**Kick-off memo: voltage regulator rectifier for ATVs**

ATV builders and spare-parts dealers need a regulator rectifier. This is the sealed unit that turns the three-phase current of the engine's permanent-magnet generator into direct current, and keeps a 12 V battery charged without overcharging it. A failed unit is replaced whole. We plan 200,000 a year.

**What it meets on the vehicle**
- Frame: flat steel, with two M6 flange bolts 79 mm apart. Their flanges are 14 mm across; they are tightened to 12 N m with a 10 mm socket spanner.
- Harness: two keyed, sealed three-way 250-series plugs for 6.3 x 0.8 mm tabs at 10.3 mm pitch. The generator uses three ways, the battery two. Both plugs arrive from one side, parallel to the frame and square to the line through the bolts.
- Generator: 21 A rectified into the battery, 25 A rectified into a short circuit, up to 100 V with nothing connected.

**Targets**
- At most 115 mm along the plugs, 120 mm wide and 45 mm high; at most 550 g, without plugs.
- Battery held between 14.1 and 14.8 V.
- Engine running, vehicle standing in still air of 40 °C, any state of charge: no semiconductor above its rated junction temperature, for as long as it lasts.
- Output below 25 V if the battery lead comes loose.
- Standing drain below 2 mA.
- IP67 with plugs fitted; mud, washing and vibration are daily life.
- The wrong plug must not go in. Each socket takes a 100 N pull.
- Any metal case bonded to battery minus inside the unit.
- Factory cost at most €14.

We make vehicle electrics. In house we have electronics assembly, moulding, presswork, machining, winding and resin dispensing. Regular suppliers cover castings of every kind, extrusions, forgings, rubber, cable, standard circuit boards, magnets, plating, painting and catalogue parts.

# The design

## What the generator forces on us

A permanent-magnet generator can't be switched off. With the battery full, its power must be blocked or short-circuited.

| Way to regulate | For | Against |
|---|---|---|
| Series: controlled rectifiers open the path to the battery | Runs cool with a full battery; three fewer devices | A thyristor that is already on stays on until its current reaches zero. If the battery lead comes off then, up to 100 V reaches the output |
| Shunt: thyristors short the phases to minus | Can fire in mid-cycle and pull the voltage down; all cathodes sit at minus, so the gates are simple to drive | Most heat when the battery is full |

The 25 V limit decides for shunt. Six diodes rectify and three thyristors short the phases. A reference compares a share of the averaged output with a 14.5 V set point. A Zener path bypasses the averaging if the voltage jumps. With the engine stopped, only the sensing divider and the diodes' leakage draw current.

The price is heat. Shunting 21 A costs 3 x 7 W in thyristors, 3 x 4 W in diodes and about 3 W elsewhere: 36 W. At 25 A it is about 44 W, which is the sizing case.

## Losing 44 W in still air

A plain box at the full 115 x 120 x 45 mm radiates freely and might run cool enough. But behind its sockets it holds about 90 x 114 x 40 mm = 410 cm³, and the resin to fill that against water weighs some 650 g by itself. Fins give surface without that volume.

Twelve fins, up to 26 mm above an 11 mm deck, bring the surface to about 550 cm². At an assumed 9 W/m²K for convection and radiation together, that gives 1 / (0.055 x 9) = 2 K/W and a housing at 128 °C. I take no credit for the frame.

A box as deep as the sockets throughout would leave only 18 mm for fins, even at the 45 mm limit. It would also take some 70 cm³ more resin, about 110 g. So the room is shallow under the power devices. It is deep only in a well at the front and in a small slot at the back, for the earthing parts.

At 200,000 a year the cost target settles the process. An extruded heat sink would need over 50 cm³ milled out of every piece, because the room is closed at the ends of the fins. A die casting comes with its room, bosses and fins, and only the land, seats and threads are machined.

## Getting heat and current out of the devices

| Carrier for the power devices | Result |
|---|---|
| Ordinary circuit board, foil only | 1.6 mm of glass-epoxy under a 10.2 x 15.6 mm tab is about 33 K/W: over 200 K at 7 W |
| Aluminium-backed board | Good heat path, and cooled foil could carry the current; but it is a special laminate beyond our regular suppliers, while plates come off our own presses |
| Three 0.8 mm copper plates on an insulating layer | Carry current and spread heat; chosen |

Each plate carries one thyristor and two diode cells. The plates lie on a milled land, with 0.3 mm of filled silicone between. The tightest neck, on the W plate, is 5.4 x 0.8 = 4.3 mm². At 25 x √(2/3) = 20 A rms it runs at 4.7 A/mm².

The cells are 1.6 mm high, like the board, and sit in holes in it. The plus and minus bars therefore lie flat across cells and board. At 7.5 x 0.8 mm they carry 21 A at 3.5 A/mm². The board is not meant to carry load current.

Three M3 screws pull the board onto milled seats 1.1 mm above the land. That height is the plate plus the silicone, so the seats set the silicone's thickness.

## Bolts among the fins

With the bolts 79 mm apart, full-length fins would cross the bolt heads. Three fins are cut short, which leaves about 8 mm from the bolt axis to the nearest fin root. A 10 mm socket spanner, about 15 mm outside, needs 7.5 mm.

The bosses are solid from deck to frame. At 12 N m an M6 bolt pulls about 12 / (0.2 x 0.006) = 10 kN. The flange bears on 104 mm² round an 8 mm hole: 96 MPa, below the casting's yield of about 160 MPa. That is cold; at 128 °C the casting can creep, so the preload left after hot running has to be measured.

## Plugs that pull, and water that creeps

Each socket is moulded round its blades. Both use the same blade; the key rib's side, the number of ways and the colour differ. The blades have at least 4 mm of air between them, with T-shaped partitions to lengthen the surface path.

A 100 N pull must not reach the solder. Each socket straddles a cast rib in the well, and its rear wall hooks 2.5 mm behind the crest. The loads come to:
- latch lug: 100 N / (2.4 x 4.5 mm) = 9 MPa in shear;
- rear wall: 69 MPa in bending with the load at its tip, ignoring its gussets and the resin;
- cast rib: 23 MPa at its foot, with the load at its crest.

Resin fills the rest of the housing and closes round the sockets' flanges, 2 mm deep. An aluminium plate closes the frame side, flush with the rim.

## Bonding the case

A board screw could bond minus to the case, but it clamps through glass-epoxy, which relaxes. Instead an earth bracket is drawn metal to metal against the back wall by an M4 screw with a conical spring washer. Resin seals the screw's recess.

## Materials and processes

| Piece | Material | Process | What it asks of the shape |
|---|---|---|---|
| Housing | Aluminium A380, painted outside | Die casting, then milling and tapping | 1° draft outside, 1.5° inside; 1.7 mm fin tips; ten ejector posts; a slide for the rear recess |
| Base plate | Aluminium 5052-H32, 1.5 mm | Blanking | One thickness, round corners |
| Phase plates, bars | Copper ETP, 0.8 mm, tinned | Blanking | Flat; at least 1.2 mm beside slots |
| Blades | Brass C260, 0.8 mm, tinned | Progressive die, nose ground | Inner bend radius of one thickness |
| Sockets | PBT-GF30 | Insert moulding | 0.6° draft, thin even walls |
| Earth bracket | Brass C260, 1 mm, tinned | Progressive die | Hole clear of the bends |
| Board | FR4, 1.6 mm | Etching, routing, placing | Parts on one side |
| Thermal pad | Filled silicone | Dispensing | Seats to set its thickness |
| Potting, screw seal | Epoxy | Pouring | An open top and a way round every part |

Bought: six Schottky cells (40 A, 200 V), three TO-220 thyristors (50 A, 600 V), the board's small parts, three M3 x 8 screws, and the M4 x 8 screw, washer and clinch nut.

## Order of assembly

1. Mould the sockets round their blades; press the nut into the bracket.
2. Reflow plates, board, cells, bars and thyristors on a flat jig.
3. Solder in the bracket and both sockets; test the set point.
4. Dispense silicone on the land, lower the circuit in and tighten the board screws.
5. Fit the rear screw and washer.
6. Bond the base plate onto its eight pips.
7. Seal the rear recess. It is the lowest point of the next pour.
8. Stand the unit on its back, pour resin beside the sockets, evacuate, top up and cure.
9. Test regulation, leakage and insulation.

## Check against the brief

| Target | Verdict |
|---|---|
| 115 x 120 x 45 mm | Met: 103 x 108 x 37 mm over sockets and corner lugs |
| 550 g | To be tested; estimate 455 g |
| Frame bolts | Holes met: 79 mm apart, 7.4 mm at the narrowest; preload after hot running to be tested |
| Harness | Tabs as asked, 6.3 x 0.8 mm at 10.3 mm pitch; both sockets face one side, square to the bolt line; fit to be tried with both plugs |
| 14.1 to 14.8 V | To be tested; set point 14.5 V |
| Junction temperature | To be tested; estimate 139 °C at 25 A, rating 150 °C |
| Below 25 V with battery loose | To be tested; estimate 20 V |
| Drain below 2 mA | To be tested, also hot, when the diodes leak more; estimate below 0.1 mA cold |
| IP67 | To be tested, also after mud, washing and vibration |
| Wrong plug kept out | To be tested with both plugs; key ribs on opposite sides |
| 100 N on each socket | To be tested, cold and hot; the stresses above leave out the resin's help, and must first be set against the strength of PBT-GF30 at 128 °C |
| Case bonded to minus | Bracket provided; its resistance, and any return current that strays through frame and bracket, to be tested |
| €14 | Not costed; a priced parts list is needed before release. The casting, the flat blanks and the shared blade serve it |

The weak spot is heat. Only about 11 K is in hand at 25 A, on an assumed heat transfer, and there is no thermal cut-back. At 8 W/m²K instead of 9 the junctions would reach 151 °C, and mud between the fins isn't counted. So this target stays open, and the still-air test comes first. If it fails, the fins must grow into the 8 mm of height still free. The full potting also rules out repair, which the brief allows.

design.py (build123d, millimetres) builds the pieces and their assembly, and ends with product, the parts list, where each made piece names the folder of its shop programs. Its other words: bodies: what moves as one, the first standing still; joins: how the copies of a body hold; order: each copy with the way it comes from, and how far; stands: false if it is held, hung or bolted down; mounted: what a wall, door or bench holds; part_of: the larger machine; in_place: wound, tied or threaded where it sits; yearly: how many are made in a year; spec: the ratings, loads, sizes and flows of such a product; unit: two parts of one bought reducer or screw.

FILE: design.py
from functools import cache
from math import radians, tan

from build123d import *


# Housing, outside: x = 0 on the bolt holes, z from the base face toward the fins
HEIGHT, BACK, FRONT, WIDTH, DECK = 37, -44, 39, 107, 11
CORNER_R, LUG_PROUD, BACK_LUG, FRONT_LUG = 5, 0.5, 9.5, 6.5
DRAFT, CORE_DRAFT = 1, 1.5
LEAN, CORE_LEAN = tan(radians(DRAFT)), tan(radians(CORE_DRAFT))
BOLT_PITCH, BOLT_HOLE, BOLT_CHAMFER = 79, 7.4, 0.4  # clearance for two M6 frame bolts
BOLTS = [(0, side * BOLT_PITCH / 2) for side in (1, -1)]
GROOVE_Y, GROOVE_WIDTH, GROOVE_FLOOR, GROOVE_END, GROOVE_DRAFT = 48.6, 1.8, 6, 3.6, 3  # cores the thick rim, clear of the bolt heads
FIN_PITCH, FIN_TIP, FIN_CORNER_R, FIN_EDGE_R, ROOT_R = 8, 1.7, 2, 0.7, 0.8
FULL_FIN, END_FIN, FRONT_FIN_TOP, BACK_FIN_TOP = WIDTH - 2 * LEAN * GROOVE_FLOOR, 99, 28.5, 29.5
POST_D, POST_Y, MIDDLE_POST_Y = 5, 42.5, 22
FINS = [  # x, length at the root, top, y of its pair of ejector posts
    (FRONT - LEAN * FRONT_FIN_TOP - FIN_TIP / 2, END_FIN, FRONT_FIN_TOP, None),
    (31, FULL_FIN, 32.5, POST_Y),
    (3 * FIN_PITCH, FULL_FIN, 35.5, None),
    (2 * FIN_PITCH, FULL_FIN, HEIGHT, POST_Y),
    (FIN_PITCH, 67, HEIGHT, None),
    (0, 57, HEIGHT, MIDDLE_POST_Y),
    (-FIN_PITCH, 61, HEIGHT, None),
    (-2 * FIN_PITCH, FULL_FIN, HEIGHT, POST_Y),
    (-3 * FIN_PITCH, FULL_FIN, 36.5, None),
    (-31, FULL_FIN, 35, None),
    (-37, FULL_FIN, 32.5, POST_Y),
    (BACK + LEAN * BACK_FIN_TOP + FIN_TIP / 2, END_FIN, BACK_FIN_TOP, None)]
HOOD_WIDTH, HOOD_TOP = 87, 27  # over the sockets, between the first three fins
HUMP_FOOT, HUMP_CREST, HUMP_TOP = 62, 21, 24  # over the screw, between the last three fins
TIE_WIDTH, TIE_TOP = 6.2, 26  # webs fill the slits beside the last posts
SCREW_Z, RECESS_D, RECESS_DRAFT = 14.5, 12.5, 5

# Base plate
PLATE_BACK, PLATE_WIDTH, PLATE_T, PLATE_PLAY = -37.5, 89, 1.5, 0.3
PLATE_R, PLATE_FRONT_R, BOSS_R, BOSS_BLEND = 3, 0.8, 6.7, 4
BOND_LINE, PIP_D, PIP_XS, PIP_Y = 0.15, 1.5, (-32, -14, 14, 34), 43.6  # the plate lies flush on pips, in a bead of adhesive

# Housing, inside
WELL_WIDTH, WELL_FLOOR, RESIN_LEVEL = 82, 24.5, 38
ROOM_BACK, ROOM_FRONT, ROOM_WIDTH, ROOM_R, ROOM_BOSS_R, FLOOR, WELL_BACK = -35.5, 25, 85, 2, 8.7, 8.5, 26.5
SLOT_FRONT, SLOT_FLOOR, SLOT_MOUTH, SLOT_END, CHEEK_T, CHEEK_PLAY = -31.2, 21.5, 54, 22, 2, 0.3  # takes the earth bracket
SEAT_X, SEAT_WALL, SCREW_HOLE = ROOM_BACK + CORE_LEAN * (SCREW_Z - PLATE_T), 3.8, 5.2  # the wall that the screw clamps
LAND_LENGTH, LAND_WIDTH, LAND_R, LAND_Z, LAND_NOTCH_Y = 48, 77, 3, 8, 27.5  # milled flat under the phase plates
NOTCH_R, NOTCH_BLEND = 10, 2  # land, pad, plates and board clear the bosses
STOP_T, STOP_LENGTH, STOP_H = 1.8, 30, 5  # a rib in the well, which each socket straddles

# Three M3 screws clamp the board, and the plates under it, on milled seats: two over the middle posts, one in the well
BOARD_SEAT, BOARD_SEAT_R, BOARD_HOLE, TAP_D, TAP_DEPTH, TAP_DRILL, DRILL_DEPTH = 6.2, 2.4, 3.4, 3, 7.2, 2.5, 8.5
BOARD_SCREWS = [(0, MIDDLE_POST_Y), (0, -MIDDLE_POST_Y), (29, 0)]

# Thermal pad: insulating silicone adhesive of 3.5 W/mK with glass beads of 0.2. It is wet when the board is screwed down,
# so it fills any bow and squeezes out over the land's edge
PAD_T, PAD_OVER = 0.3, 1

# Power stage: each phase has a copper plate, which carries its thyristor and its two diode cells; the plus and minus bars
# lie on the cells
COPPER_T, COPPER_R, PHASE_GAP, PHASE_PITCH, PHASE_FRONT, BAR_WIDTH, BAR_EYE = 0.8, 1, 1, 13, 31.5, 7.5, 10
THYRISTOR_X, MINUS_X, PLUS_X, PLUS_END, PLUS_KNEE, MINUS_KNEE = -8, 3, 18, 34, -3, -15
PHASE_YS = (PHASE_PITCH, 0, -PHASE_PITCH)  # U, V, W; from the minus bar on, the plates run at 45 degrees to their blades
CELLS = [(x, y + x - MINUS_X) for x in (MINUS_X, PLUS_X) for y in PHASE_YS]
CELL_D, CELL_HOLE = 6.4, 8.5
TAB_LENGTH, TAB_WIDTH, TAB_T, TAB_HOLE, TAB_HOLE_X, CASE_LENGTH, CASE_H = 15.6, 10.2, 1.3, 3.8, -12.8, 9.2, 4.5  # TO-220
LEAD_PITCH, LEAD_WIDTH, LEAD_T, ANODE_END, GATE_FOOT, GATE_END, CATHODE_END = 2.54, 0.8, 0.5, 1.5, 3.6, 6, 11
SEAT_H, PHASE_Z = PAD_T + COPPER_T, HEIGHT - LAND_Z + PAD_T

# Board: holds plates and bars together, and carries the trigger circuit
BOARD_T, BOARD_BACK, BOARD_FRONT, BOARD_WIDTH, BOARD_R, WINDOW_R = 1.6, -33, 34.5, 79, 2, 1
WINDOWS = [(-24.6, -7.3, 38, 0), (26, PHASE_FRONT, 29.5, 21.7)]  # from x, to x, wide, at y: round the thyristors and the stator's tails
BOARD_Z = PHASE_Z + COPPER_T
BAR_Z = BOARD_Z + BOARD_T
PACKAGES = {  # the room each takes with its leads and solder: from x, to x, wide, high
    "SOT-89": (-2.6, 2, 4.6, 1.7), "SOT-23": (-1.7, 1.7, 3, 1.9), "SMB": (-3.4, 3.4, 4.1, 2.5), "SOD-123": (-2.1, 2.1, 1.9, 2.5),
    "R2512": (-3.6, 3.6, 3.4, 1.3), "R1206": (-2, 2, 1.8, 1), "R0805": (-1.4, 1.4, 1.4, 0.8),
    "C1210": (-2, 2, 2.7, 2.5), "C0805": (-1.4, 1.4, 1.4, 1.3)}
GATE_X, GATE_Y, GATE_PITCH, RAIL_Y, SENSE_Y = -14, 21.8, 4, 36.6, 31.3
PARTS = {  # package, x, y, turn
    **{f"R{3 - k}": ("R2512", GATE_X, GATE_Y + k * GATE_PITCH, 0) for k in range(3)}, "R4": ("R0805", -29, 20.9, -90),
    "Q1": ("SOT-89", -29, 36, 180), "R5": ("R0805", -25, RAIL_Y, -90), "R6": ("R1206", -28, 30.8, -90), "R7": ("R0805", -22.9, RAIL_Y, -90),
    "U1": ("SOT-23", -24.6, SENSE_Y, 180), "R8": ("R0805", -21.6, SENSE_Y, -90), "C1": ("C0805", -19.6, SENSE_Y, -90),
    "D1": ("SOD-123", -22, 27.7, 0), "D2": ("SMB", 31, -21.7, -90), "C2": ("C1210", 26.5, -20.5, -90), "J9": ("test pad", -26.4, 26, 0)}

# Sockets for sealed three-way 250-series plugs: origin on the flange's face, in the plane of the blades
SOCKET_X, SOCKET_Y, SOCKET_Z, SOCKET_DRAFT = 40.5, 21.7, 24.7, 0.6
SHROUD_LENGTH, SHROUD_WIDTH, SHROUD_TOP, SHROUD_BOTTOM, SHROUD_R, SHROUD_WALL = 18.5, 36, 6, -9, 5, 1.3
LEAD_IN, LEAD_ANGLE, RIM_R = 1.5, 20, 0.3  # lets the plug's seal in
FLANGE_T, FLANGE_WIDTH, FLANGE_TOP, FLANGE_BOTTOM, FLANGE_R = 4.5, 36.6, 8.5, -9.7, 0.6  # its back stands 2 deep in the resin
RIB_LENGTH, RIB_T, EDGE_R, GUIDE_Y, GUIDE_H, KEY_Y, KEY_H = 15, 1.5, 0.4, 4.6, 3.3, 8, 2.2
AC_KEY, DC_KEY = -1, 1  # the side of y on which the key rib stands
LATCH_BACK, LATCH_LENGTH, LATCH_FLAT, LATCH_WIDTH, LATCH_H = 13, 4.5, 1, 2.4, 1.7
WEB_LENGTH, WEB_T, WEB_TOP, WEB_BOTTOM, WEB_HEAD, WEB_FOOT = 14.5, 1.2, 1, -4.8, 4, 2
DIMPLE_WIDTH, DIMPLE_H, DIMPLE_ROWS = 5.8, 1.8, ((2.7, 3), (-2.7, 3), (-5.5, 1.2))  # z and depth
SHELF_BACK, SHELF_WIDTH, SHELF_T, STANDOFF_T, GUSSET_H = -8.5, 33, 3, 1.5, 6.5
STOP_X = SOCKET_X + (SHELF_BACK + STANDOFF_T - FLANGE_T) / 2

# Blades: ISO 8092 tabs 6.3 x 0.8, pointed, and bevelled on both flats
BLADE_WIDTH, BLADE_T, BLADE_PITCH, BLADE_TIP, BLADE_POINT, NOSE_T, NOSE_LENGTH = 6.3, 0.8, 10.3, 10.5, 1, 0.4, 1
TAIL_X, TAIL_TOP, BLADE_BEND_R, KEY_HOLE_X, KEY_HOLE_D = -11.5, 9, 0.8, -4, 2
TAIL_SLOT = (6.9, 1.1)  # in plates, bars and board
AC_WAYS, DC_WAYS = (BLADE_PITCH, 0, -BLADE_PITCH), (BLADE_PITCH, -BLADE_PITCH)
BLADE_YS = [SOCKET_Y + y for y in AC_WAYS] + [-SOCKET_Y + y for y in DC_WAYS]  # U, V, W, plus, minus
TAILS = [(SOCKET_X + TAIL_X, y) for y in BLADE_YS]

# Earth bracket: a square head with a clinch nut, and a neck that arches into the board; origin on the screw's axis, at the wall
BRACKET_T, BRACKET_WIDTH, BRACKET_BEND_R, BRACKET_R, NECK_WIDTH, NECK_TOP, NECK_REACH, NECK_END = 1, 12, 1, 1, 3, 11.5, 6, 6.8
CHEEK_Y = BRACKET_WIDTH / 2 + CHEEK_PLAY + CORE_LEAN * (SLOT_FLOOR - FLOOR)
EARTH_X, EARTH_SLOT = SEAT_X + NECK_REACH - CORE_LEAN * NECK_END, (3.6, 1.4)
NUT_D, NUT_H, NUT_SHANK, NUT_SHANK_H, THREAD_D = 7.9, 2, 5.4, 0.9, 4
WASHER_D, WASHER_BORE, WASHER_T = 9, 4.3, 1
SEAL_LEVEL = -41.7  # of the resin round the screw's head

# Places
HOUSING_AT = Location((0, 0, HEIGHT), (180, 0, 0))
PAD_AT, PHASE_AT, BOARD_AT, BAR_AT = Pos(Z=HEIGHT - FLOOR), Pos(Z=PHASE_Z), Pos(Z=BOARD_Z), Pos(Z=BAR_Z)
THYRISTORS_AT = [Pos(THYRISTOR_X, y, BOARD_Z) for y in PHASE_YS]
CELLS_AT = [Location((x, y, (BOARD_Z + BAR_Z) / 2), (180 * (x == MINUS_X), 0, 0)) for x, y in CELLS]  # the minus row has its anodes up
BOARD_SCREWS_AT = [Pos(x, y, BAR_Z) for x, y in BOARD_SCREWS]
GREY_AT, BLACK_AT = Pos(SOCKET_X, SOCKET_Y, SOCKET_Z), Pos(SOCKET_X, -SOCKET_Y, SOCKET_Z)
BLADES_AT = [Pos(SOCKET_X, y, SOCKET_Z) for y in BLADE_YS]
BRACKET_AT = Location((SEAT_X, 0, HEIGHT - SCREW_Z), (0, -CORE_DRAFT, 0))  # it leans with the wall's draft
NUT_AT = BRACKET_AT * Location((BRACKET_T, 0, 0), (0, 90, 0))
WASHER_AT = BRACKET_AT * Location((-SEAT_WALL, 0, 0), (0, -90, 0))
SCREW_AT = WASHER_AT * Pos(Z=WASHER_T)


def span(x0, x1, width, y=0):
    """Adds a rectangle from x0 to x1 to the open sketch."""
    with Locations(((x0 + x1) / 2, y)):
        Rectangle(x1 - x0, width)


def notched(back, front, width, corner_r, notch_r, blend_r, notch_y=BOLT_PITCH / 2):
    """A rounded rectangle with a notch round each bolt boss."""
    with BuildSketch() as outline:
        span(back, front, width)
        fillet(outline.vertices(), corner_r)
        with Locations(*[(0, side * (notch_y + BOLT_PITCH / 2)) for side in (1, -1)]):
            SlotCenterToCenter(BOLT_PITCH, 2 * notch_r, rotation=90, mode=Mode.SUBTRACT)
        fillet([v for v in outline.vertices() if abs(v.X) < notch_r + 0.1 and abs(v.Y) > width / 2 - 0.1], blend_r)
    return outline.sketch


def land_outline(over=0):
    return notched(-LAND_LENGTH / 2 - over, LAND_LENGTH / 2 + over, LAND_WIDTH + 2 * over,
                   LAND_R + over, NOTCH_R - over, NOTCH_BLEND + over, LAND_NOTCH_Y)


def fin(x, length, top):
    """One tapered fin, with round edges."""
    with BuildPart() as part:
        with BuildSketch(Plane.XY.offset(GROOVE_FLOOR)), Locations((x, 0)):
            Rectangle(FIN_TIP + 2 * LEAN * (top - GROOVE_FLOOR), length)
        extrude(amount=top - GROOVE_FLOOR, taper=DRAFT)
        fillet(part.edges().filter_by(Axis.X).group_by(Axis.Z)[-1], FIN_CORNER_R)
        flanks = part.faces().sort_by(SortBy.AREA)[-2:]
        fillet([e for e in flanks.edges() if e.center().Z > DECK + 1], FIN_EDGE_R)
    return part.part


@cache
def housing_body():
    """The outside of the housing, before it is hollowed."""
    fins = [fin(x, length, top) for x, length, top, _ in FINS]
    with BuildPart() as body:
        # The deck starts oversize, so that the root fillets run out through the sides
        with BuildSketch():
            span(BACK - CORNER_R, FRONT + CORNER_R, WIDTH + 2 * CORNER_R)
        extrude(amount=DECK)
        deck_rim = body.edges()
        add(fins)
        for x, _, top, post_y in FINS:
            if post_y:
                with BuildSketch(Plane.XY.offset(DECK)), Locations((x, post_y), (x, -post_y)):
                    Circle(POST_D / 2 + LEAN * (top - DECK))
                extrude(amount=top - DECK, taper=DRAFT)
        # Hood over the sockets, and ties at the last posts
        for x0, x1, width, ys, top in ((FINS[2][0], FINS[0][0], HOOD_WIDTH, [0], HOOD_TOP),
                                       (FINS[-1][0], FINS[-3][0], TIE_WIDTH, [POST_Y, -POST_Y], TIE_TOP)):
            with BuildSketch(Plane.XY.offset(DECK)):
                for y in ys:
                    span(x0, x1, width, y)
            extrude(amount=top - DECK, taper=DRAFT)
        fillet(body.edges().filter_by_position(Axis.Z, DECK - 0.01, DECK + 0.01) - deck_rim, ROOT_R)
        # A groove along each side, which the long fins cross as ribs
        with BuildSketch(Plane.XY.offset(GROOVE_FLOOR)):
            for side in (1, -1):
                span(BACK + GROOVE_END, FRONT - GROOVE_END, GROOVE_WIDTH, side * GROOVE_Y)
        extrude(amount=DECK + ROOT_R - GROOVE_FLOOR, taper=-GROOVE_DRAFT, mode=Mode.SUBTRACT)
        add(fins)
        # Hump over the screw
        with BuildSketch(Plane.YZ.offset(FINS[-1][0])):
            Polygon((-HUMP_FOOT / 2, DECK), (HUMP_FOOT / 2, DECK), (HUMP_CREST / 2, HUMP_TOP), (-HUMP_CREST / 2, HUMP_TOP), align=None)
        extrude(amount=FINS[-3][0] - FINS[-1][0])
        # Drafted sides, with a lug at each corner
        with BuildSketch() as plan:
            span(BACK, FRONT, WIDTH + 2 * LUG_PROUD)
            fillet(plan.vertices(), CORNER_R)
            with Locations(*[((BACK + BACK_LUG + FRONT - FRONT_LUG) / 2, side * (WIDTH / 2 + 1)) for side in (1, -1)]):
                Rectangle(FRONT - FRONT_LUG - BACK - BACK_LUG, 2, mode=Mode.SUBTRACT)
        extrude(amount=HEIGHT, taper=DRAFT, mode=Mode.INTERSECT)
    return body.part


@cache
def housing_room(land_z=LAND_Z):
    """The hollow under the plate; it runs out through the front."""
    past = FRONT + 2 * CORNER_R
    outline, land = notched(ROOM_BACK, ROOM_FRONT, ROOM_WIDTH, ROOM_R, ROOM_BOSS_R, ROOM_R), land_outline()
    with BuildPart() as room:
        with BuildSketch(Plane.XY.offset(PLATE_T)):
            add(outline)
            span(ROOM_FRONT - 2 * ROOM_R, past, WELL_WIDTH)
        extrude(amount=FLOOR - PLATE_T, taper=CORE_DRAFT)
        # Well for the sockets
        with BuildSketch(Plane.XY.offset(PLATE_T)) as well:
            span(WELL_BACK, past, WELL_WIDTH)
            fillet(well.vertices(), ROOM_R)
        extrude(amount=WELL_FLOOR - PLATE_T, taper=CORE_DRAFT)
        fillet(room.edges().group_by(Axis.Z)[-1], ROOT_R)
        # Slot for the bracket, with a cheek at each side of its head
        for z, width in ((FLOOR, SLOT_MOUTH), (SLOT_FLOOR, SLOT_END)):
            with BuildSketch(Plane.XY.offset(z)):
                span(ROOM_BACK + CORE_LEAN * (z - PLATE_T), SLOT_FRONT - CORE_LEAN * (z - FLOOR), width)
        loft(ruled=True)
        with BuildSketch(Plane.XY.offset(FLOOR)):
            for side in (1, -1):
                span(ROOM_BACK - 1, SLOT_FRONT + 1, CHEEK_T, side * (CHEEK_Y + CHEEK_T / 2))
        extrude(amount=SLOT_FLOOR - FLOOR, taper=-CORE_DRAFT, mode=Mode.SUBTRACT)
        # Land, seats for the board, and stops for the sockets
        extrude(Pos(Z=land_z) * land, FLOOR - land_z, mode=Mode.SUBTRACT)
        with BuildSketch(Plane.XY.offset(land_z - SEAT_H)), Locations(*BOARD_SCREWS):
            RectangleRounded(BOARD_SEAT, BOARD_SEAT, BOARD_SEAT_R)
        extrude(amount=WELL_FLOOR, taper=-CORE_DRAFT, mode=Mode.SUBTRACT)
        with BuildSketch(Plane.XY.offset(WELL_FLOOR - STOP_H)), Locations((STOP_X, SOCKET_Y), (STOP_X, -SOCKET_Y)):
            Rectangle(STOP_T, STOP_LENGTH)
        extrude(amount=STOP_H, taper=-CORE_DRAFT, mode=Mode.SUBTRACT)
    return room.part


def plate_seat():
    """The step in the rim that takes the plate flush."""
    outline = notched(PLATE_BACK - PLATE_PLAY, FRONT + 2 * CORNER_R, PLATE_WIDTH + 2 * PLATE_PLAY,
                      PLATE_R + PLATE_PLAY, BOSS_R - PLATE_PLAY, BOSS_BLEND + PLATE_PLAY)
    with BuildPart() as seat:
        extrude(outline, PLATE_T + BOND_LINE)
        with BuildSketch(Plane.XY.offset(PLATE_T)), Locations(*[(x, side * PIP_Y) for x in PIP_XS for side in (1, -1)]):
            Circle(PIP_D / 2)
        extrude(amount=BOND_LINE, mode=Mode.SUBTRACT)
    return seat.part


def screw_recess(past=1):
    """The round recess in the back wall and the screw's hole, square to the wall's inside."""
    seat, depth = Plane((SEAT_X, 0, SCREW_Z), z_dir=(-1, 0, CORE_LEAN)), SEAT_X - SEAT_WALL - BACK
    with BuildPart() as recess:
        with BuildSketch(seat):
            Circle(SCREW_HOLE / 2)
        extrude(amount=SEAT_WALL, taper=-RECESS_DRAFT)
        with BuildSketch(seat.offset(SEAT_WALL)):
            Circle(RECESS_D / 2 - depth * tan(radians(RECESS_DRAFT)))
        extrude(amount=depth + past, taper=-RECESS_DRAFT)
    return recess.part


def bolt_holes():
    with BuildPart() as holes, Locations(*BOLTS):
        Cone(BOLT_HOLE / 2, BOLT_HOLE / 2 + CORE_LEAN * DECK, DECK, align=(Align.CENTER, Align.CENTER, Align.MIN))
    return holes.part


def bolt_chamfers():
    with BuildPart() as chamfers, Locations(*BOLTS):
        Cone(BOLT_HOLE / 2 + BOLT_CHAMFER, BOLT_HOLE / 2 - BOLT_CHAMFER, 2 * BOLT_CHAMFER, align=(Align.CENTER, Align.CENTER, Align.MIN))
    return chamfers.part


def make_housing():
    body, hollows = housing_body(), [housing_room(), plate_seat(), screw_recess(), bolt_holes(), bolt_chamfers()]
    with BuildPart() as housing:
        add(body)
        add(hollows, mode=Mode.SUBTRACT)
        # Tapped holes for the board's screws
        for diameter, depth in ((TAP_D, TAP_DEPTH), (TAP_DRILL, DRILL_DEPTH)):
            with BuildSketch(Plane.XY.offset(LAND_Z - SEAT_H)), Locations(*BOARD_SCREWS):
                Circle(diameter / 2)
            extrude(amount=depth, mode=Mode.SUBTRACT)
    return housing.part


def plate_outline():
    rounded = notched(PLATE_BACK, FRONT, PLATE_WIDTH, PLATE_R, BOSS_R, BOSS_BLEND)
    with BuildSketch() as outline:
        add(rounded)
        span(FRONT - 2 * PLATE_R, FRONT, PLATE_WIDTH)
        fillet(outline.vertices().group_by(Axis.X)[-1], PLATE_FRONT_R)
    return outline.sketch


def make_base_plate():
    outline = plate_outline()
    with BuildPart() as plate:
        extrude(outline, PLATE_T)
    return plate.part


def make_thermal_pad():
    outline, land = land_outline(PAD_OVER), land_outline()
    with BuildPart() as pad:
        extrude(outline, FLOOR - LAND_Z + PAD_T)
        extrude(land, FLOOR - LAND_Z, mode=Mode.SUBTRACT)
    return pad.part


def band(points, width):
    """A band with round ends along a line of points."""
    with BuildSketch() as outline:
        with BuildLine():
            Polyline(*points)
            offset(amount=width / 2)
        make_face()
    return outline.sketch


def smooth(face):
    """A copper outline with its sharp corners rounded."""
    with BuildSketch() as outline:
        add(face)
        edges = outline.face().outer_wire().order_edges()
        corners = [a @ 1 for a, b in zip(edges, [*edges[1:], edges[0]]) if (a % 1).get_angle(b % 0) > 1]
        fillet([v for v in outline.vertices() if any(v.distance_to(c) < 0.01 for c in corners)], COPPER_R)
    return outline.sketch


@cache
def phase_outlines():
    """U, V and W: the land's outline, drawn out to the stator's tails and parted twice."""
    back, front = -LAND_LENGTH / 2, LAND_LENGTH / 2
    whole = notched(back, PHASE_FRONT, LAND_WIDTH, LAND_R, NOTCH_R, NOTCH_BLEND, LAND_NOTCH_Y)
    partings = [(side * PHASE_PITCH / 2, SOCKET_Y + side * BLADE_PITCH / 2) for side in (1, -1)]
    gaps = [band([(back, y0), (MINUS_X, y0), (MINUS_X + y1 - y0, y1), (PHASE_FRONT, y1)], PHASE_GAP) for y0, y1 in partings]
    with BuildSketch() as plates:
        add(whole)
        add(gaps, mode=Mode.SUBTRACT)
        with Locations((front, BLADE_YS[2] - (BLADE_PITCH - PHASE_GAP) / 2)):
            Rectangle(LAND_LENGTH, LAND_WIDTH, align=(Align.MIN, Align.MAX), mode=Mode.SUBTRACT)
    return [smooth(face) for face in plates.faces().sort_by(Axis.Y, reverse=True)]


def bar_outline(*points):
    """A bar that ends in an eye round its blade's tail."""
    run = band(points, BAR_WIDTH)
    with BuildSketch() as bar:
        add(run)
        with Locations(points[-1]):
            Circle(BAR_EYE / 2)
    return smooth(bar.sketch)


def copper(outline, tail):
    with BuildPart() as part:
        with BuildSketch():
            add(outline)
            with Locations(tail):
                SlotOverall(*TAIL_SLOT, rotation=90, mode=Mode.SUBTRACT)
        extrude(amount=COPPER_T)
    return part.part


def make_u_plate():
    return copper(phase_outlines()[0], TAILS[0])


def make_v_plate():
    return copper(phase_outlines()[1], TAILS[1])


def make_w_plate():
    return copper(phase_outlines()[2], TAILS[2])


def make_plus_bar():
    return copper(bar_outline((PLUS_X, PLUS_END), (PLUS_X, PLUS_KNEE), TAILS[3]), TAILS[3])


def make_minus_bar():
    return copper(bar_outline(CELLS[0], (MINUS_X, MINUS_KNEE), TAILS[4]), TAILS[4])


def make_diode():
    """A chip between two copper slugs, cathode up; with its solder it is as high as the board."""
    with BuildPart() as cell:
        Cylinder(CELL_D / 2, BOARD_T)
    return cell.part


def make_thyristor():
    """The tab is the anode, whose lead is cropped; the cathode lies on the minus bar, and the gate steps down to the board."""
    level, foot = BOARD_T + COPPER_T + LEAD_T / 2, BOARD_T + LEAD_T / 2
    with BuildPart() as thyristor:
        for length, height in ((TAB_LENGTH, TAB_T), (CASE_LENGTH, CASE_H)):
            with BuildSketch():
                span(-length, 0, TAB_WIDTH)
            extrude(amount=height)
        with Locations((TAB_HOLE_X, 0)):
            Hole(TAB_HOLE / 2)
        for y, path in ((-LEAD_PITCH, [(CATHODE_END, level)]), (0, [(ANODE_END, level)]),
                        (LEAD_PITCH, [(GATE_FOOT - 2 * COPPER_T, level), (GATE_FOOT, foot), (GATE_END, foot)])):
            with BuildSketch(Plane.XZ.offset(-y)):
                Polygon(*[(x, z - LEAD_T / 2) for x, z in [(0, level), *path]], *[(x, z + LEAD_T / 2) for x, z in [*path[::-1], (0, level)]], align=None)
            extrude(amount=LEAD_WIDTH / 2, both=True)
    return thyristor.part


def board_outline():
    outline = notched(BOARD_BACK, BOARD_FRONT, BOARD_WIDTH, BOARD_R, NOTCH_R, NOTCH_BLEND)
    with BuildSketch() as board:
        add(outline)
        for x0, x1, width, y in WINDOWS:
            with Locations(((x0 + x1) / 2, y)):
                RectangleRounded(x1 - x0, width, WINDOW_R, mode=Mode.SUBTRACT)
        with Locations(*CELLS):
            Circle(CELL_HOLE / 2, mode=Mode.SUBTRACT)
    return board.sketch


def make_board():
    outline = board_outline()
    with BuildPart() as board:
        with BuildSketch():
            add(outline)
            with Locations(*TAILS[3:]):
                SlotOverall(*TAIL_SLOT, rotation=90, mode=Mode.SUBTRACT)
            with Locations((EARTH_X, 0)):
                SlotOverall(*EARTH_SLOT, rotation=90, mode=Mode.SUBTRACT)
            with Locations(*BOARD_SCREWS):
                Circle(BOARD_HOLE / 2, mode=Mode.SUBTRACT)
        extrude(amount=BOARD_T)
    return board.part


@cache
def make_blade():
    with BuildPart() as blade:
        with BuildSketch(Plane.XZ):
            with BuildLine():
                FilletPolyline((BLADE_TIP, 0), (TAIL_X, 0), (TAIL_X, TAIL_TOP), radius=BLADE_BEND_R + BLADE_T / 2)
            trace(line_width=BLADE_T)
        extrude(amount=BLADE_WIDTH / 2, both=True)
        chamfer(blade.edges().filter_by(Axis.Z).group_by(Axis.X)[-1], BLADE_POINT)
        chamfer(blade.edges().filter_by(Axis.X).group_by(Axis.Z)[-1], BLADE_POINT)
        with BuildSketch(Plane.XZ):
            Polygon((BLADE_TIP, NOSE_T / 2), (BLADE_TIP, BLADE_T / 2), (BLADE_TIP - NOSE_LENGTH, BLADE_T / 2), align=None)
            mirror(about=Plane.XZ)
        extrude(amount=BLADE_WIDTH, both=True, mode=Mode.SUBTRACT)
        with Locations((KEY_HOLE_X, 0)):  # the socket's plastic keys through it
            Hole(KEY_HOLE_D / 2)
    return blade.part


def rib(y, high):
    """A rib under the shroud, from its mouth back to a sloping end."""
    with BuildPart() as part:
        with BuildSketch(Plane.XY.offset(SHROUD_BOTTOM)):
            span(SHROUD_LENGTH - RIB_LENGTH, SHROUD_LENGTH - EDGE_R, RIB_T, y)
        extrude(amount=-high, taper=2 * DRAFT)
        split(bisect_by=Plane((SHROUD_LENGTH - RIB_LENGTH, 0, SHROUD_BOTTOM), z_dir=(1, 0, 1)))
        fillet([e for e in part.edges() if e.center().Z < SHROUD_BOTTOM - EDGE_R], EDGE_R)
    return part.part


def socket_body(key_side):
    """The outside of a socket: two ribs guide the plug, and a key rib on one side keeps the wrong one out."""
    ribs = [rib(GUIDE_Y, GUIDE_H), rib(-GUIDE_Y, GUIDE_H), rib(key_side * KEY_Y, KEY_H)]
    right = [(SHROUD_WIDTH / 2 - LEAN * abs(z), z) for z in (SHROUD_BOTTOM, 0, SHROUD_TOP)]
    with BuildPart() as body:
        # Shroud; its sides lean in from the plane of the blades
        with BuildSketch(Plane.YZ.offset(-1)) as section:
            Polygon(*right, *[(-y, z) for y, z in reversed(right)], align=None)
            fillet([v for v in section.vertices() if abs(v.Y) > 1], SHROUD_R)
        extrude(amount=SHROUD_LENGTH + 1)
        fillet(body.edges().group_by(Axis.X)[-1], RIM_R)
        add(ribs)
        # Latch lug: a ramp with a square back
        with BuildSketch(Plane.XZ), Locations((LATCH_BACK, SHROUD_BOTTOM)):
            Polygon((0, 0), (0, -LATCH_H), (LATCH_FLAT, -LATCH_H), (LATCH_LENGTH, 0), align=None)
        extrude(amount=LATCH_WIDTH / 2, both=True)
        # Flange; behind it a shelf round the blades, standoffs for the board, and a rear wall that hooks behind the housing's stop
        for x0, x1, width, ys, heights in (
                (-FLANGE_T, 0, FLANGE_WIDTH, [0], [FLANGE_TOP, FLANGE_BOTTOM]),
                (SHELF_BACK, -1, SHELF_WIDTH, [0], [SHELF_T / 2, -SHELF_T / 2]),
                (SHELF_BACK, -1, STANDOFF_T, [k * BLADE_PITCH / 2 for k in (-3, -1, 1, 3)], [BOARD_Z - SOCKET_Z, -GUSSET_H]),
                (SHELF_BACK, SHELF_BACK + STANDOFF_T, SHELF_WIDTH, [0], [FLANGE_BOTTOM])):
            for height in heights:
                with BuildSketch():
                    for y in ys:
                        span(x0, x1, width, y)
                extrude(amount=height, taper=SOCKET_DRAFT)
        fillet([e for e in body.edges().filter_by(Axis.X) if abs(e.center().Y) > SHROUD_WIDTH / 2 and abs(e.center().Z) > 1], FLANGE_R)
    return body.part


def socket_mouth(ways):
    """The room in the shroud, less two T-shaped partitions; its floor has dimples, and one more in an empty way."""
    dimples = [(AC_WAYS, z, depth) for z, depth in DIMPLE_ROWS] + [([y], 0, DIMPLE_ROWS[0][1]) for y in AC_WAYS if y not in ways]
    with BuildPart() as mouth:
        for wall, depth, taper in ((SHROUD_WALL, SHROUD_LENGTH, SOCKET_DRAFT),
                                   (SHROUD_WALL - LEAD_IN * tan(radians(LEAD_ANGLE)), 2 * LEAD_IN, LEAD_ANGLE)):
            with BuildSketch(Plane.YZ.offset(SHROUD_LENGTH)), Locations((0, (SHROUD_TOP + SHROUD_BOTTOM) / 2)):
                RectangleRounded(SHROUD_WIDTH - 2 * wall, SHROUD_TOP - SHROUD_BOTTOM - 2 * wall, SHROUD_R - wall)
            extrude(amount=-depth, taper=taper)
        with BuildSketch(Plane.YZ), GridLocations(BLADE_PITCH, 0, 2, 1):
            with Locations((0, (WEB_TOP + WEB_BOTTOM) / 2)):
                Rectangle(WEB_T, WEB_TOP - WEB_BOTTOM)
            for z, width in ((WEB_BOTTOM, WEB_HEAD), (WEB_TOP, WEB_FOOT)):
                with Locations((0, z)):
                    Rectangle(width, WEB_T)
        extrude(amount=WEB_LENGTH, taper=SOCKET_DRAFT, mode=Mode.SUBTRACT)
        for ys, z, depth in dimples:
            with BuildSketch(Plane.YZ), Locations(*[(y, z) for y in ys]):
                RectangleRounded(DIMPLE_WIDTH, DIMPLE_H, EDGE_R)
            extrude(amount=-depth, taper=SOCKET_DRAFT)
    return mouth.part


def blades(ways):
    return [Pos(Y=y) * make_blade() for y in ways]


@cache
def socket(key_side, ways):
    body, hollows = socket_body(key_side), [socket_mouth(ways), *blades(ways)]
    with BuildPart() as part:
        add(body)
        add(hollows, mode=Mode.SUBTRACT)
    return part.part


def make_grey_socket():
    return socket(AC_KEY, AC_WAYS)


def make_black_socket():
    return socket(DC_KEY, DC_WAYS)


def make_earth_bracket():
    """Bonds minus to the housing. The cheeks keep its head from turning, and its slim neck yields to any misfit."""
    half = BRACKET_T / 2
    with BuildPart() as bracket:
        with BuildSketch(Plane.XZ):
            with BuildLine():
                FilletPolyline((half, 0), (half, NECK_TOP), (NECK_REACH, NECK_TOP), (NECK_REACH, NECK_END), radius=BRACKET_BEND_R + half)
            trace(line_width=BRACKET_T)
        extrude(amount=NECK_WIDTH / 2, both=True)
        with BuildSketch(Plane.YZ):
            RectangleRounded(BRACKET_WIDTH, BRACKET_WIDTH, BRACKET_R)
        extrude(amount=BRACKET_T)
        fillet([e for e in bracket.edges().filter_by(Axis.X) if abs(e.center().Z - BRACKET_WIDTH / 2) < 0.1 and abs(e.center().Y) < NECK_WIDTH], BRACKET_R)
        with BuildSketch(Plane.YZ):
            Circle(NUT_SHANK / 2)
        extrude(amount=BRACKET_T, mode=Mode.SUBTRACT)
    return bracket.part


def make_earth_nut():
    """Self-clinching nut M4."""
    with BuildPart() as nut:
        for diameter, height in ((NUT_D, NUT_H), (NUT_SHANK, -NUT_SHANK_H)):
            with BuildSketch():
                Circle(diameter / 2)
                Circle(THREAD_D / 2, mode=Mode.SUBTRACT)
            extrude(amount=height)
    return nut.part


def pan_screw(thread, length, head_d, head_h):
    """ISO 7045."""
    with BuildPart() as screw:
        with BuildSketch():
            Circle(head_d / 2)
        extrude(amount=head_h)
        fillet(screw.edges().sort_by(Axis.Z)[-1], head_h / 2)
        with BuildSketch(Plane.XY.offset(head_h)), PolarLocations(0, 2, angular_range=180):
            Rectangle(thread, thread / 4)
        extrude(amount=-head_h / 2, mode=Mode.SUBTRACT)
        with BuildSketch():
            Circle(thread / 2)
        extrude(amount=-length)
    return screw.part


def make_screw():
    return pan_screw(THREAD_D, length=8, head_d=8, head_h=3.1)


def make_board_screw():
    return pan_screw(TAP_D, length=8, head_d=5.6, head_h=2.4)


def make_washer():
    """DIN 6796 conical spring washer M4, pressed flat."""
    with BuildPart() as washer:
        with BuildSketch():
            Circle(WASHER_D / 2)
            Circle(WASHER_BORE / 2, mode=Mode.SUBTRACT)
        extrude(amount=WASHER_T)
    return washer.part


def make_screw_seal():
    """Resin in the recess: it covers the washer and the rim of the screw's head."""
    recess, inside = HOUSING_AT * screw_recess(), [WASHER_AT * make_washer(), SCREW_AT * make_screw()]
    with BuildPart() as seal:
        add(recess)
        split(bisect_by=Plane.YZ.offset(SEAL_LEVEL))
        add(inside, mode=Mode.SUBTRACT)
    return seal.solids().sort_by(SortBy.VOLUME)[-1]


def make_potting():
    """All the room that is left, up to just under the front face."""
    room = HOUSING_AT * housing_room()
    inside = [PAD_AT * make_thermal_pad(), BOARD_AT * make_board(), *[at * make_board_screw() for at in BOARD_SCREWS_AT],
              *[PHASE_AT * make() for make in (make_u_plate, make_v_plate, make_w_plate)], BAR_AT * make_plus_bar(), BAR_AT * make_minus_bar(),
              *[at * make_diode() for at in CELLS_AT], *[at * make_thyristor() for at in THYRISTORS_AT],
              BRACKET_AT * make_earth_bracket(), NUT_AT * make_earth_nut(), SCREW_AT * make_screw(),
              GREY_AT * make_grey_socket(), BLACK_AT * make_black_socket(), *[at * make_blade() for at in BLADES_AT]]
    with BuildPart() as potting:
        add(room)
        split(bisect_by=Plane.YZ.offset(RESIN_LEVEL), keep=Keep.BOTTOM)
        add(inside, mode=Mode.SUBTRACT)
        # Solder fills the slots round the tails
        for z, high, slot, spots in ((PHASE_Z, COPPER_T, TAIL_SLOT, TAILS[:3]), (BOARD_Z, BOARD_T + COPPER_T, TAIL_SLOT, TAILS[3:]),
                                     (BOARD_Z, BOARD_T, EARTH_SLOT, [(EARTH_X, 0)])):
            with BuildSketch(Plane.XY.offset(z)), Locations(*spots):
                SlotOverall(*slot, rotation=90)
            extrude(amount=high, mode=Mode.SUBTRACT)
        for package, (x0, x1, width, high) in PACKAGES.items():
            with BuildSketch(Plane.XY.offset(BAR_Z)):
                with Locations(*[Location((x, y), turn) for kind, x, y, turn in PARTS.values() if kind == package]):
                    span(x0, x1, width)
            extrude(amount=high, mode=Mode.SUBTRACT)
    return potting.solids().sort_by(SortBy.VOLUME)[-1]

if __name__ == "__main__":
    assembly = Compound(children=[
        HOUSING_AT * make_housing(),  # Housing-1
        Pos(Z=HEIGHT - PLATE_T) * make_base_plate(),  # Base plate-1
        PAD_AT * make_thermal_pad(),  # Thermal pad-1
        PHASE_AT * make_u_plate(),  # U plate-1
        PHASE_AT * make_v_plate(),  # V plate-1
        PHASE_AT * make_w_plate(),  # W plate-1
        BOARD_AT * make_board(),  # Board-1
        *[at * make_diode() for at in CELLS_AT],  # Diode
        BAR_AT * make_plus_bar(),  # Plus bar-1
        BAR_AT * make_minus_bar(),  # Minus bar-1
        *[at * make_thyristor() for at in THYRISTORS_AT],  # Thyristor
        *[at * make_board_screw() for at in BOARD_SCREWS_AT],  # Board screw
        GREY_AT * make_grey_socket(),  # Grey socket-1
        BLACK_AT * make_black_socket(),  # Black socket-1
        *[at * make_blade() for at in BLADES_AT],  # Blade
        BRACKET_AT * make_earth_bracket(),  # Earth bracket-1
        NUT_AT * make_earth_nut(),  # Earth nut-1
        WASHER_AT * make_washer(),  # Washer-1
        SCREW_AT * make_screw(),  # Screw-1
        Location() * make_screw_seal(),  # Screw seal-1
        Location() * make_potting(),  # Potting-1
    ])

AC_BLADES, DC_BLADES = ["Blade-1", "Blade-2", "Blade-3"], ["Blade-4", "Blade-5"]
PLATES, BARS = ["U plate-1", "V plate-1", "W plate-1"], ["Plus bar-1", "Minus bar-1"]
DIODES, THYRISTORS = [f"Diode-{n}" for n in range(1, 7)], [f"Thyristor-{n}" for n in range(1, 4)]
product = {
    "name": "Three-phase regulator rectifier, 12 V 21 A",
    "yearly": 200000,
    "pieces": {
        "Housing": {"folder": "housing", "material": "aluminium A380", "finish": "#3a3b3c paint"},
        "Base plate": {"folder": "base_plate", "material": "aluminium 5052-H32", "finish": "aluminium"},
        "Thermal pad": {"folder": "thermal_pad", "material": "silicone", "finish": "grey rubber"},
        **{name: {"folder": name.lower().replace(" ", "_"), "material": "copper ETP", "finish": "tin"}
           for name in ("U plate", "V plate", "W plate", "Plus bar", "Minus bar")},
        "Board": {"folder": "board", "material": "FR4", "finish": "green plastic"},
        "Grey socket": {"folder": "grey_socket", "material": "PBT-GF30", "finish": "#8b8e92 plastic"},
        "Black socket": {"folder": "black_socket", "material": "PBT-GF30", "finish": "#15181e plastic"},
        "Blade": {"folder": "blade", "material": "brass C260", "finish": "tin"},
        "Earth bracket": {"folder": "earth_bracket", "material": "brass C260", "finish": "tin"},
        "Potting": {"folder": "potting", "material": "cast epoxy", "finish": "#08090a plastic"},
        "Screw seal": {"folder": "screw_seal", "material": "cast epoxy", "finish": "#08090a plastic"},
        "Diode": {"bought": "Schottky rectifier cell 40 A 200 V 4 W, 6.4 x 1.6", "material": "copper", "grams": 0.4, "finish": "tin"},
        "Thyristor": {"bought": "thyristor TN5015H-6T 50 A 600 V 7 W, TO-220", "material": "copper", "grams": 2, "finish": "black plastic"},
        "Board screw": {"bought": "ISO7045 M3x8", "finish": "zinc steel"},
        "Earth nut": {"bought": "CLINCH M4", "finish": "zinc steel"},
        # Both are plated with black zinc-nickel
        "Washer": {"bought": "DIN 6796 conical spring washer M4", "material": "spring steel", "grams": 0.4, "finish": "blackened steel"},
        "Screw": {"bought": "ISO7045 M4x8", "finish": "blackened steel"},
    },
    "bodies": {"unit": ["Housing-1"]},
    "joins": [
        *[["Grey socket-1", blade, "overmould"] for blade in AC_BLADES],
        *[["Black socket-1", blade, "overmould"] for blade in DC_BLADES],
        # Plates, board, cells, bars and thyristors are reflowed at once, on a flat jig; the tails are soldered afterwards
        *[[diode, plate, "solder"] for diode, plate in zip(DIODES, 2 * PLATES)],
        *[[diode, "Minus bar-1" if x == MINUS_X else "Plus bar-1", "solder"] for diode, (x, _) in zip(DIODES, CELLS)],
        *[[thyristor, copy, "solder"] for thyristor, plate in zip(THYRISTORS, PLATES) for copy in (plate, "Minus bar-1", "Board-1")],
        *[[blade, copy, "solder"] for blade, copy in zip(AC_BLADES + DC_BLADES, PLATES + BARS)],
        *[[copy, "Board-1", "solder"] for copy in PLATES + BARS + DC_BLADES + ["Earth bracket-1"]],
        ["Earth nut-1", "Earth bracket-1", "press"],
        *[["Thermal pad-1", copy, "glue"] for copy in ["Housing-1"] + PLATES],
        ["Base plate-1", "Housing-1", "glue"],
        *[["Screw seal-1", copy, "glue"] for copy in ("Housing-1", "Washer-1", "Screw-1")],
        *[["Potting-1", copy, "glue"] for copy in ("Housing-1", "Base plate-1", "Board-1", "Grey socket-1", "Black socket-1", "Earth bracket-1")],
    ],
    "order": [
        # Each socket is moulded round its blades, not pushed on
        {"group": "stator socket", "steps": [{"put": AC_BLADES}, {"put": ["Grey socket-1"], "from": [1, 0, 0], "travel": 30}]},
        {"group": "battery socket", "steps": [{"put": DC_BLADES}, {"put": ["Black socket-1"], "from": [1, 0, 0], "travel": 30}]},
        {"group": "earth lug", "steps": [{"put": ["Earth bracket-1"]}, {"put": ["Earth nut-1"], "from": [1, 0, CORE_LEAN], "travel": 15}]},
        {"group": "circuit", "steps": [
            {"put": PLATES},
            *[{"put": copies, "from": [0, 0, 1], "travel": 10} for copies in (["Board-1"], DIODES, BARS, THYRISTORS)],
            {"put": ["@earth lug"], "path": [[0, 0, 2.8], [-15, 0, 0]]},
            {"put": ["@stator socket"], "from": [0, 0, -1], "travel": 15},
            {"put": ["@battery socket"], "from": [0, 0, -1], "travel": 15}]},
        {"put": ["Housing-1"]},
        {"put": ["Thermal pad-1"], "in_place": "poured"},
        {"put": ["@circuit"], "from": [0, 0, 1], "travel": 30},
        {"put": ["Board screw-1", "Board screw-2", "Board screw-3"], "from": [0, 0, 1], "travel": 15},
        {"put": ["Washer-1"], "from": [-1, 0, 0], "travel": 15},
        {"put": ["Screw-1"], "from": [-1, 0, 0], "travel": 20},
        {"put": ["Base plate-1"], "from": [0, 0, 1], "travel": 10},
        {"put": ["Screw seal-1"], "in_place": "poured"},  # it shuts the lowest point of the next pour
        {"put": ["Potting-1"], "in_place": "poured"},
    ],
    "part_of": "ATV charging system",
    "stands": False,
    "mounted": ["Housing-1"],
    "spec": {
        # The loss is greatest when all is shunted: 3 x 7 W in the thyristors, 3 x 4 W in the diodes and 3 W in the rest
        # make 36 W at 21 A, and 44 W at the stator's short-circuit current of 25 A
        "volts": 14.5, "amps": 21, "watts": 300, "watts_lost": 50,
        "ka": 0.3,  # cleared by the vehicle's 30 A main fuse
        "cooling": "AN",  # at 21 A in still air of 40 C the housing reaches 112 C and the junctions 121 C, of 150 C allowed
        "ip": "IP67",  # with both plugs fitted, which carry the seals
        "size": [SOCKET_X + SHROUD_LENGTH - BACK, WIDTH + 2 * LUG_PROUD, HEIGHT],
        "mates": [["Housing-1", f"holes {BOLT_PITCH}"], ["Grey socket-1", "sealed 250 series 3-way"], ["Black socket-1", "sealed 250 series 3-way"]],
        "loads": [{"on": socket_copy, "newtons": 100, "way": [1, 0, 0]} for socket_copy in ("Grey socket-1", "Black socket-1")],
    },
}
